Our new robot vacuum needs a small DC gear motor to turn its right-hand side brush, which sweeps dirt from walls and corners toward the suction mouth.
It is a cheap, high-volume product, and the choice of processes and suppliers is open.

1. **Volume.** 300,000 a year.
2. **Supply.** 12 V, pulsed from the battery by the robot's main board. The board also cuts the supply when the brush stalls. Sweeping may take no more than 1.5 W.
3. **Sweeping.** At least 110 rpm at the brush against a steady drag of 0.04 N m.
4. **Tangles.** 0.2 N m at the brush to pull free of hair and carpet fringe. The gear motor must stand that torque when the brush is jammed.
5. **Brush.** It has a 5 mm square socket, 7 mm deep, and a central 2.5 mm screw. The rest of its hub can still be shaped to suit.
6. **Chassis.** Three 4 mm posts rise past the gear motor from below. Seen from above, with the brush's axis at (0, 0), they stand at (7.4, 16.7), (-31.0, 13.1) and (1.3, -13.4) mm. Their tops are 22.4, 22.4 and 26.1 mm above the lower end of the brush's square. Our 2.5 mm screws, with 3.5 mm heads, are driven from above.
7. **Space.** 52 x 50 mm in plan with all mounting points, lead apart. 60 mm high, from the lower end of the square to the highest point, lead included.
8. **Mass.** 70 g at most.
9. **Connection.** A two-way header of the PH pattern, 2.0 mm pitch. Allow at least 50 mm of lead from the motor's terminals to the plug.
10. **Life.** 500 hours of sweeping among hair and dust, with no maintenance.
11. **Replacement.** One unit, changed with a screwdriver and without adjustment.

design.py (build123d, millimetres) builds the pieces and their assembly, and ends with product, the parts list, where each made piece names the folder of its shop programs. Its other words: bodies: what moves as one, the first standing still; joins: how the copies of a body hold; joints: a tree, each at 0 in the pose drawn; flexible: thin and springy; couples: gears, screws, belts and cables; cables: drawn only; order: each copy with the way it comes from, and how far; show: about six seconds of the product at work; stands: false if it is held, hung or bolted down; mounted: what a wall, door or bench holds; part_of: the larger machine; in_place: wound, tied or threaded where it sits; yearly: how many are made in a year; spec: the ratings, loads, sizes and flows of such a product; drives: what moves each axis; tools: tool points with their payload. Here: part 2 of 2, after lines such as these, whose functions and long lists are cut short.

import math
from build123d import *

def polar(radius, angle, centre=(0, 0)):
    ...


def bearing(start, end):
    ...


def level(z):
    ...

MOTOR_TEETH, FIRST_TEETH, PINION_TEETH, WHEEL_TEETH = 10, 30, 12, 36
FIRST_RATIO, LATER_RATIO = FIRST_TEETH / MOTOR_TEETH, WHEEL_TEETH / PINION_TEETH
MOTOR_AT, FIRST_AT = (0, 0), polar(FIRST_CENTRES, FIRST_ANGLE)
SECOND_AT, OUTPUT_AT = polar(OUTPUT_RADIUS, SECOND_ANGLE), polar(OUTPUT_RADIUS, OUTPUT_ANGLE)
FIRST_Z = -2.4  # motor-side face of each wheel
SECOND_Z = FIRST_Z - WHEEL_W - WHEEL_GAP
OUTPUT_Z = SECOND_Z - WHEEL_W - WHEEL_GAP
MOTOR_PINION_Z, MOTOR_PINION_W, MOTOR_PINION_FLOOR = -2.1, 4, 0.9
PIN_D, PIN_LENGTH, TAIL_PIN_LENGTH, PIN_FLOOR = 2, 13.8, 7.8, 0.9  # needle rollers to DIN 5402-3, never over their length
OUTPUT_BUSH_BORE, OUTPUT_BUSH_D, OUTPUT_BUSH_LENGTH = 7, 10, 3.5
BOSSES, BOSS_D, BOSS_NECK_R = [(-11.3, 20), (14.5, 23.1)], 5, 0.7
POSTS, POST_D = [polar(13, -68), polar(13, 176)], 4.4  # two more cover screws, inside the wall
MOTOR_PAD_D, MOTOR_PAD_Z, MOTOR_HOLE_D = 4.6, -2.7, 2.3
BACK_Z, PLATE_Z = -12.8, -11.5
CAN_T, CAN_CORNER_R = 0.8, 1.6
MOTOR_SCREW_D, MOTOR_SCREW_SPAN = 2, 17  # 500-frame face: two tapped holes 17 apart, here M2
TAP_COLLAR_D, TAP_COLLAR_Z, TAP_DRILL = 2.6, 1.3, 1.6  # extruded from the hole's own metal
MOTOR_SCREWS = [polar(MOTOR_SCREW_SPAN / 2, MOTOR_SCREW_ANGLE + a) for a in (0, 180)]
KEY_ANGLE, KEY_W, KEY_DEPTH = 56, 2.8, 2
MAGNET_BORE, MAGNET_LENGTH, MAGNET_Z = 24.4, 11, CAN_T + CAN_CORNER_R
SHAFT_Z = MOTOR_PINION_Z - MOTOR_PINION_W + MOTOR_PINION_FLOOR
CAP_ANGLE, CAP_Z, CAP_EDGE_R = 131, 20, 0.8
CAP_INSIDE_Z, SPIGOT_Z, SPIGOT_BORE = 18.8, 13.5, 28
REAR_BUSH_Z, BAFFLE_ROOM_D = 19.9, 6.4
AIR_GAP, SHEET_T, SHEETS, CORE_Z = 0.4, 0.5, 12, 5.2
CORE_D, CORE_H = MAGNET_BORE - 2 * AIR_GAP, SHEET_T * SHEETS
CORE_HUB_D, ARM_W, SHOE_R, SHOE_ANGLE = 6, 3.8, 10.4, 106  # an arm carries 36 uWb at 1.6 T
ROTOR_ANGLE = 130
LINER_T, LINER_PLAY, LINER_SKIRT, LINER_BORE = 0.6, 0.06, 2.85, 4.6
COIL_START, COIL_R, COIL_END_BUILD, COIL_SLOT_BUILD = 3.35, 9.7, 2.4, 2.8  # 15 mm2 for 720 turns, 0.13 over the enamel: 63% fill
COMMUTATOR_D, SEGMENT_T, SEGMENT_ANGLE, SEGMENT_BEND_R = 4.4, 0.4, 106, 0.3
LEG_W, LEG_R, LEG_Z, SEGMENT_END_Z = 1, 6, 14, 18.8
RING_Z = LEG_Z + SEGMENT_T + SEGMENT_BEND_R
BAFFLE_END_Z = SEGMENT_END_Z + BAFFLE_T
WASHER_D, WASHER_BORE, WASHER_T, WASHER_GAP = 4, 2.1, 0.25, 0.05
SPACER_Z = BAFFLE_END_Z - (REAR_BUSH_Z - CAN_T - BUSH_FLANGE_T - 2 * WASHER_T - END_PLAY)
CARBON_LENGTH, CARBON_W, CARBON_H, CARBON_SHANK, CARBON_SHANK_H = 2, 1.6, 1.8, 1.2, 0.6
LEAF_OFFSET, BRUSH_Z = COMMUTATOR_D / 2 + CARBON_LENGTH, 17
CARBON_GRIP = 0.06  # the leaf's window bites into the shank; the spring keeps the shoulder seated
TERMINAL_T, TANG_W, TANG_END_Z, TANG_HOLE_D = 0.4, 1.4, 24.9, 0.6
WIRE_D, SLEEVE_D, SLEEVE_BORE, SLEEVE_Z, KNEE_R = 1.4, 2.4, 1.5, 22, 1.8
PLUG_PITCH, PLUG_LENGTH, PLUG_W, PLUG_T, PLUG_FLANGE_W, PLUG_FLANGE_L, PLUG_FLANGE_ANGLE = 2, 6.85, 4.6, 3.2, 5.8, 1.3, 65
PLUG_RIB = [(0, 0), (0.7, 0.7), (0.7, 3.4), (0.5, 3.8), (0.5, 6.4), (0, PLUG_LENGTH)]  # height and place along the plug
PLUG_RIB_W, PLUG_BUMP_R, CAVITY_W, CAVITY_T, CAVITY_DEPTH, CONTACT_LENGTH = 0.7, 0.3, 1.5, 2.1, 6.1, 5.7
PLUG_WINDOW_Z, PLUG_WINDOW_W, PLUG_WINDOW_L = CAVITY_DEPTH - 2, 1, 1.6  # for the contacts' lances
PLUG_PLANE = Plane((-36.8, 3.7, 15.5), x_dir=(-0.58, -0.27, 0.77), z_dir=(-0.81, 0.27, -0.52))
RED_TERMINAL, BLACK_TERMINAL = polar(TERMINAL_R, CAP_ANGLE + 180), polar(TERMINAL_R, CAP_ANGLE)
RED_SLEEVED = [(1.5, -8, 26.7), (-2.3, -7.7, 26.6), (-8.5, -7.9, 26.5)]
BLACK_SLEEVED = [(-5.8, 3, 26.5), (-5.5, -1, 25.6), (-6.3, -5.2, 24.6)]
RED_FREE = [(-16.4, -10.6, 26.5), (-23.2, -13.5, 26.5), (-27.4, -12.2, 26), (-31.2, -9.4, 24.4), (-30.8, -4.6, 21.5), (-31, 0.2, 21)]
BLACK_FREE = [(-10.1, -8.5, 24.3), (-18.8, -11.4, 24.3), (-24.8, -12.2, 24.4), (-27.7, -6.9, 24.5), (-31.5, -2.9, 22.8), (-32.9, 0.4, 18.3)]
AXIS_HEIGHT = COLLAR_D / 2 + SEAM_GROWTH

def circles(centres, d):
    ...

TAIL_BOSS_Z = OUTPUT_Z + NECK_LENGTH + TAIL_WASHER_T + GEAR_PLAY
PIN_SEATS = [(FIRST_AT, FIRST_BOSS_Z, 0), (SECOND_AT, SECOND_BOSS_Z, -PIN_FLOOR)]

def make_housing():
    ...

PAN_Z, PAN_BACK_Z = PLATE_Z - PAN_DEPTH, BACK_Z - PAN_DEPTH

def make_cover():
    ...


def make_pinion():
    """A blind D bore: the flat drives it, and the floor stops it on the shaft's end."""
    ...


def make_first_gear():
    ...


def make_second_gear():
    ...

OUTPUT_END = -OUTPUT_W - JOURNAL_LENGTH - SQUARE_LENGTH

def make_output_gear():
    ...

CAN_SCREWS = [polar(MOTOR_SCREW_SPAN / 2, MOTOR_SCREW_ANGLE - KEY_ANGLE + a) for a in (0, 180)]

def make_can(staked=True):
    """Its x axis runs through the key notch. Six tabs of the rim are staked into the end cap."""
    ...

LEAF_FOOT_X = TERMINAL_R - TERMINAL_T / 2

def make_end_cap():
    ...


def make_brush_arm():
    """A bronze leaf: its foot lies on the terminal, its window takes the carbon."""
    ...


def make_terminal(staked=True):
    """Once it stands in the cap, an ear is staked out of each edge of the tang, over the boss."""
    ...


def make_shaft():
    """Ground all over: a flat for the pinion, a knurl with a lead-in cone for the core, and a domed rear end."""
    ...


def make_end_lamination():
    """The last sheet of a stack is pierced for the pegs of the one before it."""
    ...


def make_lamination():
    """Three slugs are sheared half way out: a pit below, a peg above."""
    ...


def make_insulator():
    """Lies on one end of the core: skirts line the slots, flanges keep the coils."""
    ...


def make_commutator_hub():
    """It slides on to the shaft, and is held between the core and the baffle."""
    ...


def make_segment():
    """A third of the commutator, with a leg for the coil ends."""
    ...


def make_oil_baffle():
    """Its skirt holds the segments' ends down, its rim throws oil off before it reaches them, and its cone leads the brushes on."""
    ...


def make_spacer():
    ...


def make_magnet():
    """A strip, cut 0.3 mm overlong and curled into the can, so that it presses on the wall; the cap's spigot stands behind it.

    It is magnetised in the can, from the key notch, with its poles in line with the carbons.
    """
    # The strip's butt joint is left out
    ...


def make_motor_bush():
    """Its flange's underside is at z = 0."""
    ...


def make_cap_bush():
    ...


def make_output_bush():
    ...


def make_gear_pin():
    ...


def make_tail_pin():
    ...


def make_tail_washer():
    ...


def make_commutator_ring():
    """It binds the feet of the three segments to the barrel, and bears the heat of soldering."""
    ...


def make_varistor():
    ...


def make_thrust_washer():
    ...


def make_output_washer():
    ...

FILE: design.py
def make_coil():
    """Wound round one arm, which runs along x."""
    wide, high = ARM_W + 2 * (LINER_PLAY + LINER_T), CORE_H + 2 * LINER_T
    with BuildPart() as coil:
        with BuildSketch(Plane.YZ.offset(COIL_START)):
            RectangleRounded(wide + 2 * COIL_SLOT_BUILD, high + 2 * COIL_END_BUILD, COIL_END_BUILD)
        extrude(amount=COIL_R)
        fillet(coil.edges().group_by(Axis.X)[0], 0.5)
        Cylinder(COIL_R, 3 * high, mode=Mode.INTERSECT)
        with BuildSketch(Plane.YZ):
            Rectangle(wide, high)
        extrude(amount=COIL_R, mode=Mode.SUBTRACT)
    return coil.part


def make_carbon():
    with BuildPart() as carbon:
        with BuildSketch():
            Rectangle(CARBON_W, LEAF_OFFSET, align=(Align.CENTER, Align.MAX))
            Circle(COMMUTATOR_D / 2 - 0.01, mode=Mode.SUBTRACT)
        extrude(amount=CARBON_H / 2, both=True)
        with BuildSketch(Plane.XZ.offset(LEAF_OFFSET)):
            RectangleRounded(CARBON_SHANK + CARBON_GRIP, CARBON_SHANK + CARBON_GRIP, 0.2)
        extrude(amount=CARBON_SHANK_H)
    return carbon.part


def pan_screw(d, length, head_d, head_h, tip_d, tip_length):
    with BuildPart() as screw:
        with BuildSketch(Plane.XZ) as section:
            Polygon((0, -length), (tip_d / 2, -length), (d / 2, tip_length - length), (d / 2, 0), (head_d / 2, 0), (head_d / 2, head_h), (0, head_h), align=None)
            fillet(section.vertices().sort_by_distance((head_d / 2, head_h, 0))[0], head_h / 2)
        revolve(axis=Axis.Z)
        with BuildSketch(level(head_h)):
            Rectangle(head_d / 2, d / 4)
            Rectangle(d / 4, head_d / 2)
        extrude(amount=-head_h / 2, mode=Mode.SUBTRACT)
    return screw.part


def make_motor_screw():
    return pan_screw(MOTOR_SCREW_D, 4, 4, 1.6, 1.5, 0.24)


def make_cover_screw():
    return pan_screw(2, 8, 3.8, 1.66, 0.4, 1.6)


def sleeved_run(terminal, points):
    """From the tang's tip over the knee and across the cap."""
    tip = Vector(*terminal, TANG_END_Z)
    across = Vector(points[0][0] - terminal[0], points[0][1] - terminal[1]).normalized()
    knee_end = tip + (across + Vector(0, 0, 1)) * KNEE_R
    return [Edge.make_tangent_arc(tip, (0, 0, 1), knee_end),
            Edge.make_spline([knee_end, *points], tangents=[across, (Vector(points[-1]) - Vector(points[-2])).normalized()])]


def sleeve(terminal, points):
    path = Wire([Edge.make_line((*terminal, SLEEVE_Z), (*terminal, TANG_END_Z)), *sleeved_run(terminal, points)])
    with BuildPart() as tube:
        for d, mode in ((SLEEVE_D, Mode.ADD), (SLEEVE_BORE, Mode.SUBTRACT)):
            sweep(level(SLEEVE_Z) * circles([terminal], d), path, mode=mode)
    return tube.part


def make_red_sleeve():
    return sleeve(RED_TERMINAL, RED_SLEEVED)


def make_black_sleeve():
    return sleeve(BLACK_TERMINAL, BLACK_SLEEVED)


def make_plug():
    """The wires enter at z = 0; the rib on +y keys it in its header."""
    with BuildPart() as plug:
        Box(PLUG_W, PLUG_T, PLUG_LENGTH, align=(Align.CENTER, Align.CENTER, Align.MIN))
        with BuildSketch(Plane.XZ):
            Trapezoid(PLUG_FLANGE_W, PLUG_FLANGE_L, PLUG_FLANGE_ANGLE, align=(Align.CENTER, Align.MIN))
        extrude(amount=PLUG_T / 2, both=True)
        with Locations((0, -PLUG_T / 2, 0)):  # the wall under the wires is set back
            Box(PLUG_PITCH + CAVITY_W, PLUG_T - CAVITY_T, 2 * PLUG_FLANGE_L, mode=Mode.SUBTRACT)
        with BuildSketch(Plane.YZ), Locations((PLUG_T / 2, 0)):
            Polygon(*PLUG_RIB, align=None)
        extrude(amount=PLUG_RIB_W / 2, both=True)
        with Locations((0, PLUG_T / 2, PLUG_LENGTH - 1.8)), GridLocations(PLUG_W - 0.8, 0, 2, 1):
            Cylinder(PLUG_BUMP_R, 0.6, rotation=(0, 90, 0))
        with GridLocations(PLUG_PITCH, 0, 2, 1):
            Box(CAVITY_W, CAVITY_T, CAVITY_DEPTH, align=(Align.CENTER, Align.CENTER, Align.MIN), mode=Mode.SUBTRACT)
            Box(0.8, 0.8, PLUG_LENGTH, align=(Align.CENTER, Align.CENTER, Align.MIN), mode=Mode.SUBTRACT)
            with Locations((0, -PLUG_T / 2, PLUG_WINDOW_Z)):
                Box(PLUG_WINDOW_W, PLUG_T, PLUG_WINDOW_L, mode=Mode.SUBTRACT)
    return plug.part


def make_contact():
    """Crimp barrel, socket for a 0.5 mm post, and the lance that latches in the plug's window."""
    # Its folded strip is drawn as a block
    with BuildPart() as contact:
        with Locations((0, 0, CAVITY_DEPTH)):
            Box(CAVITY_W - 0.04, CAVITY_T - 0.04, CONTACT_LENGTH, align=(Align.CENTER, Align.CENTER, Align.MAX))
            Box(0.5, 0.5, 3, align=(Align.CENTER, Align.CENTER, Align.MAX), mode=Mode.SUBTRACT)
        with BuildSketch(Plane.YZ), Locations((0.02 - CAVITY_T / 2, PLUG_WINDOW_Z - PLUG_WINDOW_L / 2 + 0.02)):
            Polygon((0, 0), (0, 1.4), (-0.35, 0), align=None)
        extrude(amount=0.4, both=True)
    return contact.part



MODULE_PLACE = Pos(0, 0, AXIS_HEIGHT) * Rot(90, 0, 0)
TO_CAP, TO_COVER = [0, -1, 0], [0, 1, 0]


def at(z, turn=0, centre=MOTOR_AT):
    return MODULE_PLACE * Pos(*centre, z) * Rot(0, 0, turn)


def point(x, y, z):
    return [round(v, 3) for v in (MODULE_PLACE * Pos(x, y, z)).position]


def way(vector):
    x, y, z = Vector(vector).normalized()
    return [round(x, 3), round(-z, 3), round(y, 3)]


def meshed(turn, driver_at, driven_at, driver_teeth, driven_teeth):
    """The turn at which a wheel's gaps take the teeth of its pinion."""
    line = bearing(driver_at, driven_at)
    return line + 180 + 180 / driven_teeth - (turn - line) * driver_teeth / driven_teeth


FIRST_TURN = meshed(ROTOR_ANGLE, MOTOR_AT, FIRST_AT, MOTOR_TEETH, FIRST_TEETH)
SECOND_TURN = meshed(FIRST_TURN, FIRST_AT, SECOND_AT, PINION_TEETH, WHEEL_TEETH)
OUTPUT_TURN = meshed(SECOND_TURN, SECOND_AT, OUTPUT_AT, PINION_TEETH, WHEEL_TEETH)

if __name__ == "__main__":
    flip = Rot(180, 0, 0)
    arms = [ROTOR_ANGLE + a for a in (0, 120, 240)]
    poles = [CAP_ANGLE + 180, CAP_ANGLE]
    plug_place = MODULE_PLACE * PLUG_PLANE.location
    lamination, insulator, coil, segment = make_lamination(), make_insulator(), make_coil(), make_segment()
    brush_arm, carbon, terminal, washer, contact = make_brush_arm(), make_carbon(), make_terminal(), make_thrust_washer(), make_contact()
    pin, motor_screw, cover_screw = make_gear_pin(), make_motor_screw(), make_cover_screw()
    assembly = Compound(children=[
        at(0) * make_housing(),  # Housing-1
        at(0) * make_cover(),  # Cover-1
        at(0, KEY_ANGLE) * make_can(),  # Can-1
        at(0, CAP_ANGLE) * make_end_cap(),  # End cap-1
        at(MAGNET_Z) * make_magnet(),  # Magnet-1
        at(CAN_T) * make_motor_bush(),  # Motor bush-1
        at(REAR_BUSH_Z) * make_cap_bush(),  # Cap bush-1
        *[at(BRUSH_Z, a) * brush_arm for a in poles],  # Brush arm
        *[at(BRUSH_Z, a) * carbon for a in poles],  # Carbon
        *[at(CAP_INSIDE_Z, a) * Plane.YZ.offset(LEAF_FOOT_X).location * terminal for a in poles],  # Terminal
        at(SHAFT_Z, ROTOR_ANGLE) * make_shaft(),  # Shaft-1
        *[at(CORE_Z + k * SHEET_T, ROTOR_ANGLE) * lamination for k in range(SHEETS - 1)],  # Lamination
        at(CORE_Z + CORE_H - SHEET_T, ROTOR_ANGLE) * make_end_lamination(),  # End lamination-1
        at(CORE_Z, ROTOR_ANGLE) * flip * insulator,  # Insulator-1
        at(CORE_Z + CORE_H, ROTOR_ANGLE) * insulator,  # Insulator-2
        *[at(CORE_Z + CORE_H / 2, a) * coil for a in arms],  # Coil
        at(0, ROTOR_ANGLE) * make_commutator_hub(),  # Commutator hub-1
        *[at(LEG_Z, a + 60) * segment for a in arms],  # Segment
        at(LEG_Z + SEGMENT_T) * make_varistor(),  # Varistor-1
        at(RING_Z) * make_commutator_ring(),  # Commutator ring-1
        at(SEGMENT_END_Z) * make_oil_baffle(),  # Oil baffle-1
        at(SPACER_Z) * make_spacer(),  # Spacer-1
        *[at(z) * washer for z in (SPACER_Z - WASHER_GAP - WASHER_T, BAFFLE_END_Z + WASHER_GAP)],  # Thrust washer
        at(MOTOR_PINION_Z, ROTOR_ANGLE) * make_pinion(),  # Pinion-1
        at(FIRST_Z, FIRST_TURN, FIRST_AT) * make_first_gear(),  # First gear-1
        at(SECOND_Z, SECOND_TURN, SECOND_AT) * make_second_gear(),  # Second gear-1
        at(OUTPUT_Z, OUTPUT_TURN, OUTPUT_AT) * make_output_gear(),  # Output gear-1
        *[at(z, 0, centre) * flip * pin for centre, _, z in PIN_SEATS],  # Gear pin
        at(-PIN_FLOOR, 0, OUTPUT_AT) * flip * make_tail_pin(),  # Tail pin-1
        at(TAIL_BOSS_Z, 0, OUTPUT_AT) * flip * make_tail_washer(),  # Tail washer-1
        at(PAN_Z, 0, OUTPUT_AT) * make_output_washer(),  # Output washer-1
        at(PAN_Z - OUTPUT_BUSH_LENGTH, 0, OUTPUT_AT) * make_output_bush(),  # Output bush-1
        *[at(MOTOR_PAD_Z, 0, centre) * flip * motor_screw for centre in MOTOR_SCREWS],  # Motor screw
        *[at(PLATE_Z, 0, centre) * flip * cover_screw for centre in BOSSES + POSTS],  # Cover screw
        at(0) * make_red_sleeve(),  # Red sleeve-1
        at(0) * make_black_sleeve(),  # Black sleeve-1
        plug_place * make_plug(),  # Plug-1
        *[plug_place * Pos(x, 0, 0) * contact for x in (-PLUG_PITCH / 2, PLUG_PITCH / 2)],  # Contact
    ])


def copies(name, count):
    return [f"{name}-{k + 1}" for k in range(count)]


def put(names, side, travel=30):
    return {"put": names if isinstance(names, list) else [names], "from": side, "travel": travel}


def made(folder, material, finish, **more):
    return {"folder": folder, "material": material, "finish": finish, **more}


def lead(finish, terminal, sleeved, free, side):
    run = Wire(sleeved_run(terminal, sleeved))
    start = [["frame", point(*run.position_at(k / 8)), way(run.tangent_at(k / 8))] for k in range(9)]
    end = PLUG_PLANE.from_local_coords((side * PLUG_PITCH / 2, 0, CAVITY_DEPTH - CONTACT_LENGTH))
    stops = [Vector(p) for p in (sleeved[-1], *free)] + [end]
    loose = [["frame", point(*p), way(after - before)] for before, p, after in zip(stops, stops[1:], stops[2:])]
    return {"d": WIRE_D, "finish": finish, "through": start + loose + [["frame", point(*end), way(PLUG_PLANE.z_dir)]]}


def coil_end(arm, side):
    """A coil's end runs from its top layer to the leg beside it, where it is soldered."""
    start = Vector(COIL_START + 1.3, side * (ARM_W / 2 + LINER_T + COIL_SLOT_BUILD), CORE_Z + CORE_H + LINER_T).rotate(Axis.Z, arm)
    end = Vector(*polar(LEG_R - 0.3, arm + side * 57), LEG_Z)
    return {"d": 0.13, "finish": "copper", "through": [["rotor", point(*p), way(end - start)] for p in (start, end)]}


BUSH_BRONZE = "sintered bronze SINT-A50, oil-soaked"
CORE_SHEETS = [*copies("Lamination", SHEETS - 1), "End lamination-1"]

product = {
    "name": "Right-hand side brush gear motor for a robot vacuum",
    "yearly": 300000,
    "part_of": "robot vacuum",
    "stands": False,
    "mounted": ["Housing-1"],
    "pieces": {
        "Housing": made("housing", "ABS", "#dcdcec plastic"),
        "Cover": made("cover", "ABS", "#dcdcec plastic"),
        "Can": made("can", "steel DC01", "zinc steel", set=True, threads=[
            {"male": False, "d": MOTOR_SCREW_D, "pitch": 0.4, "from": [x, y, 0], "to": [x, y, TAP_COLLAR_Z]} for x, y in CAN_SCREWS]),
        "End cap": made("end_cap", "PA6", "#d6d8d2 plastic"),
        "Brush arm": made("brush_arm", "phosphor bronze", "bronze", flexible=True),
        "Terminal": made("terminal", "brass C260", "tin", set=True),
        "Shaft": made("shaft", "stainless steel 420", "stainless steel"),
        "Lamination": made("lamination", "electrical steel M400-50A", "steel"),
        "End lamination": made("end_lamination", "electrical steel M400-50A", "steel"),
        "Insulator": made("insulator", "PA6", "white plastic"),
        "Commutator hub": made("commutator_hub", "PPS-GF40", "black plastic"),
        "Segment": made("segment", "copper", "copper"),
        "Oil baffle": made("oil_baffle", "PA6", "white plastic"),
        "Spacer": made("spacer", "brass C260", "brass"),
        # Teeth, pins, thrust faces and the output collar carry 0.3 g of a grease that is safe for ABS; it isn't drawn
        "Pinion": made("pinion", "PA6", "#e8e2cc plastic"),
        "First gear": made("first_gear", "acetal (POM)", "white plastic"),
        "Second gear": made("second_gear", "PA6", "#e8e2cc plastic"),
        "Output gear": made("output_gear", "acetal (POM)", "white plastic"),
        "Gear pin": {"bought": "needle roller 2 x 13.8, hardened and ground, DIN 5402-3", "material": "hardened steel, 60 HRC", "finish": "ground steel", "grams": 0.34},
        "Tail pin": {"bought": "needle roller 2 x 7.8, hardened and ground, DIN 5402-3", "material": "hardened steel, 60 HRC", "finish": "ground steel", "grams": 0.19},
        "Tail washer": {"bought": "plastic washer M2, 2.2 x 5 x 0.3, nylon", "material": "PA6", "finish": "white plastic", "grams": 0.005},
        "Motor bush": {"bought": "flanged sintered bush 2 x 5 x 3, flange 8 x 0.6", "material": BUSH_BRONZE, "finish": "bronze", "grams": 0.46},
        "Cap bush": {"bought": "sintered bronze bush 2 x 5 x 2.5", "material": BUSH_BRONZE, "finish": "bronze", "grams": 0.27},
        "Output bush": {"bought": "sintered bronze bush 7 x 10 x 3.5", "material": BUSH_BRONZE, "finish": "bronze", "grams": 0.92},
        "Commutator ring": {"bought": "vulcanised fibre washer 4.35 x 6.5 x 0.8", "material": "vulcanised fibre", "finish": "#b03020 plastic", "grams": 0.02},
        "Magnet": {"bought": "flexible bonded ferrite magnet, curled to a ring 30.4 x 24.4 x 11, two poles", "material": "ferrite", "finish": "dark grey plastic", "grams": 10.6},
        "Coil": {"bought": "enamelled copper winding wire 0.11 mm, 720 turns, 42 ohm, for 12 V", "material": "copper", "finish": "copper", "grams": 2},
        "Varistor": {"bought": "ring varistor 10.7 x 6.7 x 0.8, three electrodes, 22 V", "material": "ceramic", "finish": "dark grey plastic", "grams": 0.2},
        "Carbon": {"bought": "copper-graphite brush tip 1.6 x 1.8 x 2, 0.5 A", "material": "copper graphite", "finish": "black plastic", "grams": 0.02},
        "Thrust washer": {"bought": "polyester thrust washer 2.1 x 4 x 0.25", "material": "PET", "finish": "#b03020 plastic", "grams": 0.01},
        "Output washer": {"bought": "nylon shim washer 7.2 x 10 x 0.5", "material": "PA6", "finish": "white plastic", "grams": 0.02},
        "Motor screw": {"bought": "ISO7045 M2x4"},  # with a nylon locking patch on its thread
        "Cover screw": {"bought": "TAPPING 2x8"},
        "Red sleeve": {"bought": "heat-shrink sleeve 3 mm, polyolefin, 19 long", "material": "LDPE", "finish": "black rubber", "grams": 0.07, "flexible": True},
        "Black sleeve": {"bought": "heat-shrink sleeve 3 mm, polyolefin, 17 long", "material": "LDPE", "finish": "black rubber", "grams": 0.06, "flexible": True},
        "Plug": {"bought": "plug housing of the PH pattern, two ways, 2.0 mm pitch, 100 V 2 A", "material": "PA6", "finish": "white plastic", "grams": 0.07},
        "Contact": {"bought": "crimp contact SPH-002T, tinned bronze, 2 A", "material": "phosphor bronze", "finish": "brass", "grams": 0.04},
    },
    "bodies": {
        "frame": ["Housing-1"],
        "rotor": ["Shaft-1", *CORE_SHEETS, *copies("Insulator", 2), *copies("Coil", 3), "Commutator hub-1", *copies("Segment", 3),
                  "Commutator ring-1", "Varistor-1", "Oil baffle-1", "Spacer-1", *copies("Thrust washer", 2), "Pinion-1"],
        "first gear": ["First gear-1"],
        "second gear": ["Second gear-1"],
        "output": ["Output gear-1"],
    },

    "joins": [
        ["Can-1", "End cap-1", "stake"], ["Magnet-1", "Can-1", "press"], ["Motor bush-1", "Can-1", "press"], ["Cap bush-1", "End cap-1", "press"],
        *[[name, "End cap-1", "stake"] for name in copies("Terminal", 2)],
        *[[f"Brush arm-{k}", f"Terminal-{k}", "solder"] for k in (1, 2)],
        *[[f"Carbon-{k}", f"Brush arm-{k}", "press"] for k in (1, 2)],
        *[[name, "Shaft-1", "press"] for name in (*CORE_SHEETS, "Oil baffle-1", "Spacer-1", "Pinion-1")],
        *[[name, "Insulator-2", "tie"] for name in copies("Coil", 3)],  # each is wound round both insulators and the core
        *[[name, "Varistor-1", "solder"] for name in copies("Segment", 3)],
        *[["Commutator ring-1", name, "press"] for name in copies("Segment", 3)],
        *[[name, "Housing-1", "press"] for name in (*copies("Gear pin", 2), "Tail pin-1")],
        ["Output bush-1", "Cover-1", "press"],
        ["Red sleeve-1", "Terminal-1", "crimp"], ["Black sleeve-1", "Terminal-2", "crimp"],  # shrunk on by heat, over the solder
        *[[name, "Plug-1", "snap"] for name in copies("Contact", 2)],
    ],
    "joints": [
        {"name": "brush", "type": "hinge", "on": "frame", "moves": "output", "at": point(*OUTPUT_AT, PAN_Z), "axis": TO_CAP},
        {"name": "second gear", "type": "hinge", "on": "frame", "moves": "second gear", "at": point(*SECOND_AT, SECOND_Z), "axis": TO_CAP},
        {"name": "first gear", "type": "hinge", "on": "frame", "moves": "first gear", "at": point(*FIRST_AT, FIRST_Z), "axis": TO_CAP},
        {"name": "rotor", "type": "hinge", "on": "frame", "moves": "rotor", "at": point(*MOTOR_AT, 0), "axis": TO_CAP},
    ],
    "couples": [
        {"follows": "second gear", "drive": "brush", "ratio": -LATER_RATIO, "between": ["Second gear-1", "Output gear-1"]},
        {"follows": "first gear", "drive": "second gear", "ratio": -LATER_RATIO, "between": ["First gear-1", "Second gear-1"]},
        {"follows": "rotor", "drive": "first gear", "ratio": -FIRST_RATIO, "between": ["Pinion-1", "First gear-1"]},
    ],
    # 0.025 N m an ampere and 28 ohm: 4,300 rpm unloaded and 10 mN m at stall; through 27:1 at 73%, 160 rpm and 0.2 N m
    "drives": [{"joint": "brush", "by": ["Magnet-1", "Coil-1"], "rated": 0.04, "peak": 0.2, "speed": 955}],
    "tools": [{"on": "Output gear-1", "at": point(*OUTPUT_AT, OUTPUT_Z + OUTPUT_END), "payload_kg": 0.008}],
    # Motor: plug way 1, red wire, terminal, brush arm, carbon, segments, three coils in delta, and back by the black wire to way 2.
    # Wires are 26 AWG and contacts bear 2 A. The module has no brake, encoder or sensor; the main board cuts the rail on a stop or a stall.
    # The tangs are the lead's only anchor: a side pull of about 2 N bends one over, so the lead is unplugged by its plug.
    # Each wire ends here at the tang's tip and the contact's mouth; it is soldered through the eye and crimped in the barrel
    "cables": [
        lead("#a8452f plastic", RED_TERMINAL, RED_SLEEVED, RED_FREE, 1),
        lead("black plastic", BLACK_TERMINAL, BLACK_SLEEVED, BLACK_FREE, -1),
        *[coil_end(ROTOR_ANGLE + arm, side) for arm in (0, 120, 240) for side in (1, -1)],
    ],
    "order": [
        {"group": "stator", "steps": [{"put": ["Can-1"]}, put("Motor bush-1", TO_CAP), put("Magnet-1", TO_CAP)]},
        {"group": "core", "steps": [{"put": CORE_SHEETS[:1]}, *[put(name, TO_CAP, 5) for name in CORE_SHEETS[1:]]]},  # stacked in the die, to its height
        {"group": "rotor", "steps": [
            {"put": ["Shaft-1"]}, put("@core", TO_COVER),  # pressed once, until its rear face meets the fixture in which the shaft stands
            put("Insulator-1", TO_COVER), put("Insulator-2", TO_CAP), put("Commutator hub-1", TO_CAP),
            *[put(name, TO_CAP) for name in copies("Segment", 3)], put("Commutator ring-1", TO_CAP),
            {"put": copies("Coil", 3), "in_place": "wound"}, put("Varistor-1", TO_CAP),
            put("Oil baffle-1", TO_CAP),  # after the soldering; the track is then skimmed true on the shaft
            put("Spacer-1", TO_COVER), put("Thrust washer-1", TO_COVER), put("Thrust washer-2", TO_CAP)]},
        *[{"group": f"brush {k}", "steps": [{"put": [f"Brush arm-{k}"]}, put(f"Carbon-{k}", way((*polar(1, a + 90), 0)), 5),
                                            put(f"Terminal-{k}", way((*polar(1, a), 0)), 5)]} for k, a in ((1, CAP_ANGLE + 180), (2, CAP_ANGLE))],
        {"group": "cap", "steps": [{"put": ["End cap-1"]}, put("Cap bush-1", TO_COVER), put("@brush 1", TO_COVER), put("@brush 2", TO_COVER)]},
        {"group": "motor", "steps": [
            {"put": ["@stator"]}, put("@rotor", TO_CAP),
            put("@cap", TO_CAP),  # two cranked pins, through the cap's slots, lift the brushes 0.7 over the baffle
            put("Pinion-1", TO_COVER)]},
        {"group": "cover", "steps": [{"put": ["Cover-1"]}, put("Output bush-1", TO_CAP)]},
        {"put": ["Housing-1"]},
        put([*copies("Gear pin", 2), "Tail pin-1"], TO_COVER),  # with an anvil in the motor's seat
        put("@motor", TO_CAP), put(copies("Motor screw", 2), TO_COVER), put("Tail washer-1", TO_COVER),
        put("First gear-1", TO_COVER), put("Second gear-1", TO_COVER), put("Output gear-1", TO_COVER), put("Output washer-1", TO_COVER),
        put("@cover", TO_COVER), put(copies("Cover screw", 4), TO_COVER),
        put("Red sleeve-1", TO_CAP, 10), put("Black sleeve-1", TO_CAP, 10),  # slid along their wires once these are soldered
        put("Plug-1", way(PLUG_PLANE.z_dir), 10), put(copies("Contact", 2), way(-PLUG_PLANE.z_dir), 10),
    ],
    "show": [{"move": {"brush": 40}, "seconds": 2.5, "steady": True}, {"move": {"brush": 720}, "seconds": 3.5, "steady": True}],
    "spec": {
        "grams": 62,
        "volts": 12,
        "watts": 1.5,
        "work": [{"drive": "rotor", "by": "motor", "out": "brush", "travel": 360 / (FIRST_RATIO * LATER_RATIO**2), "newtons": 30, "rated": 2}],
        "loads": [{"joint": "brush", "newton_metres": 0.2}],
    },
}
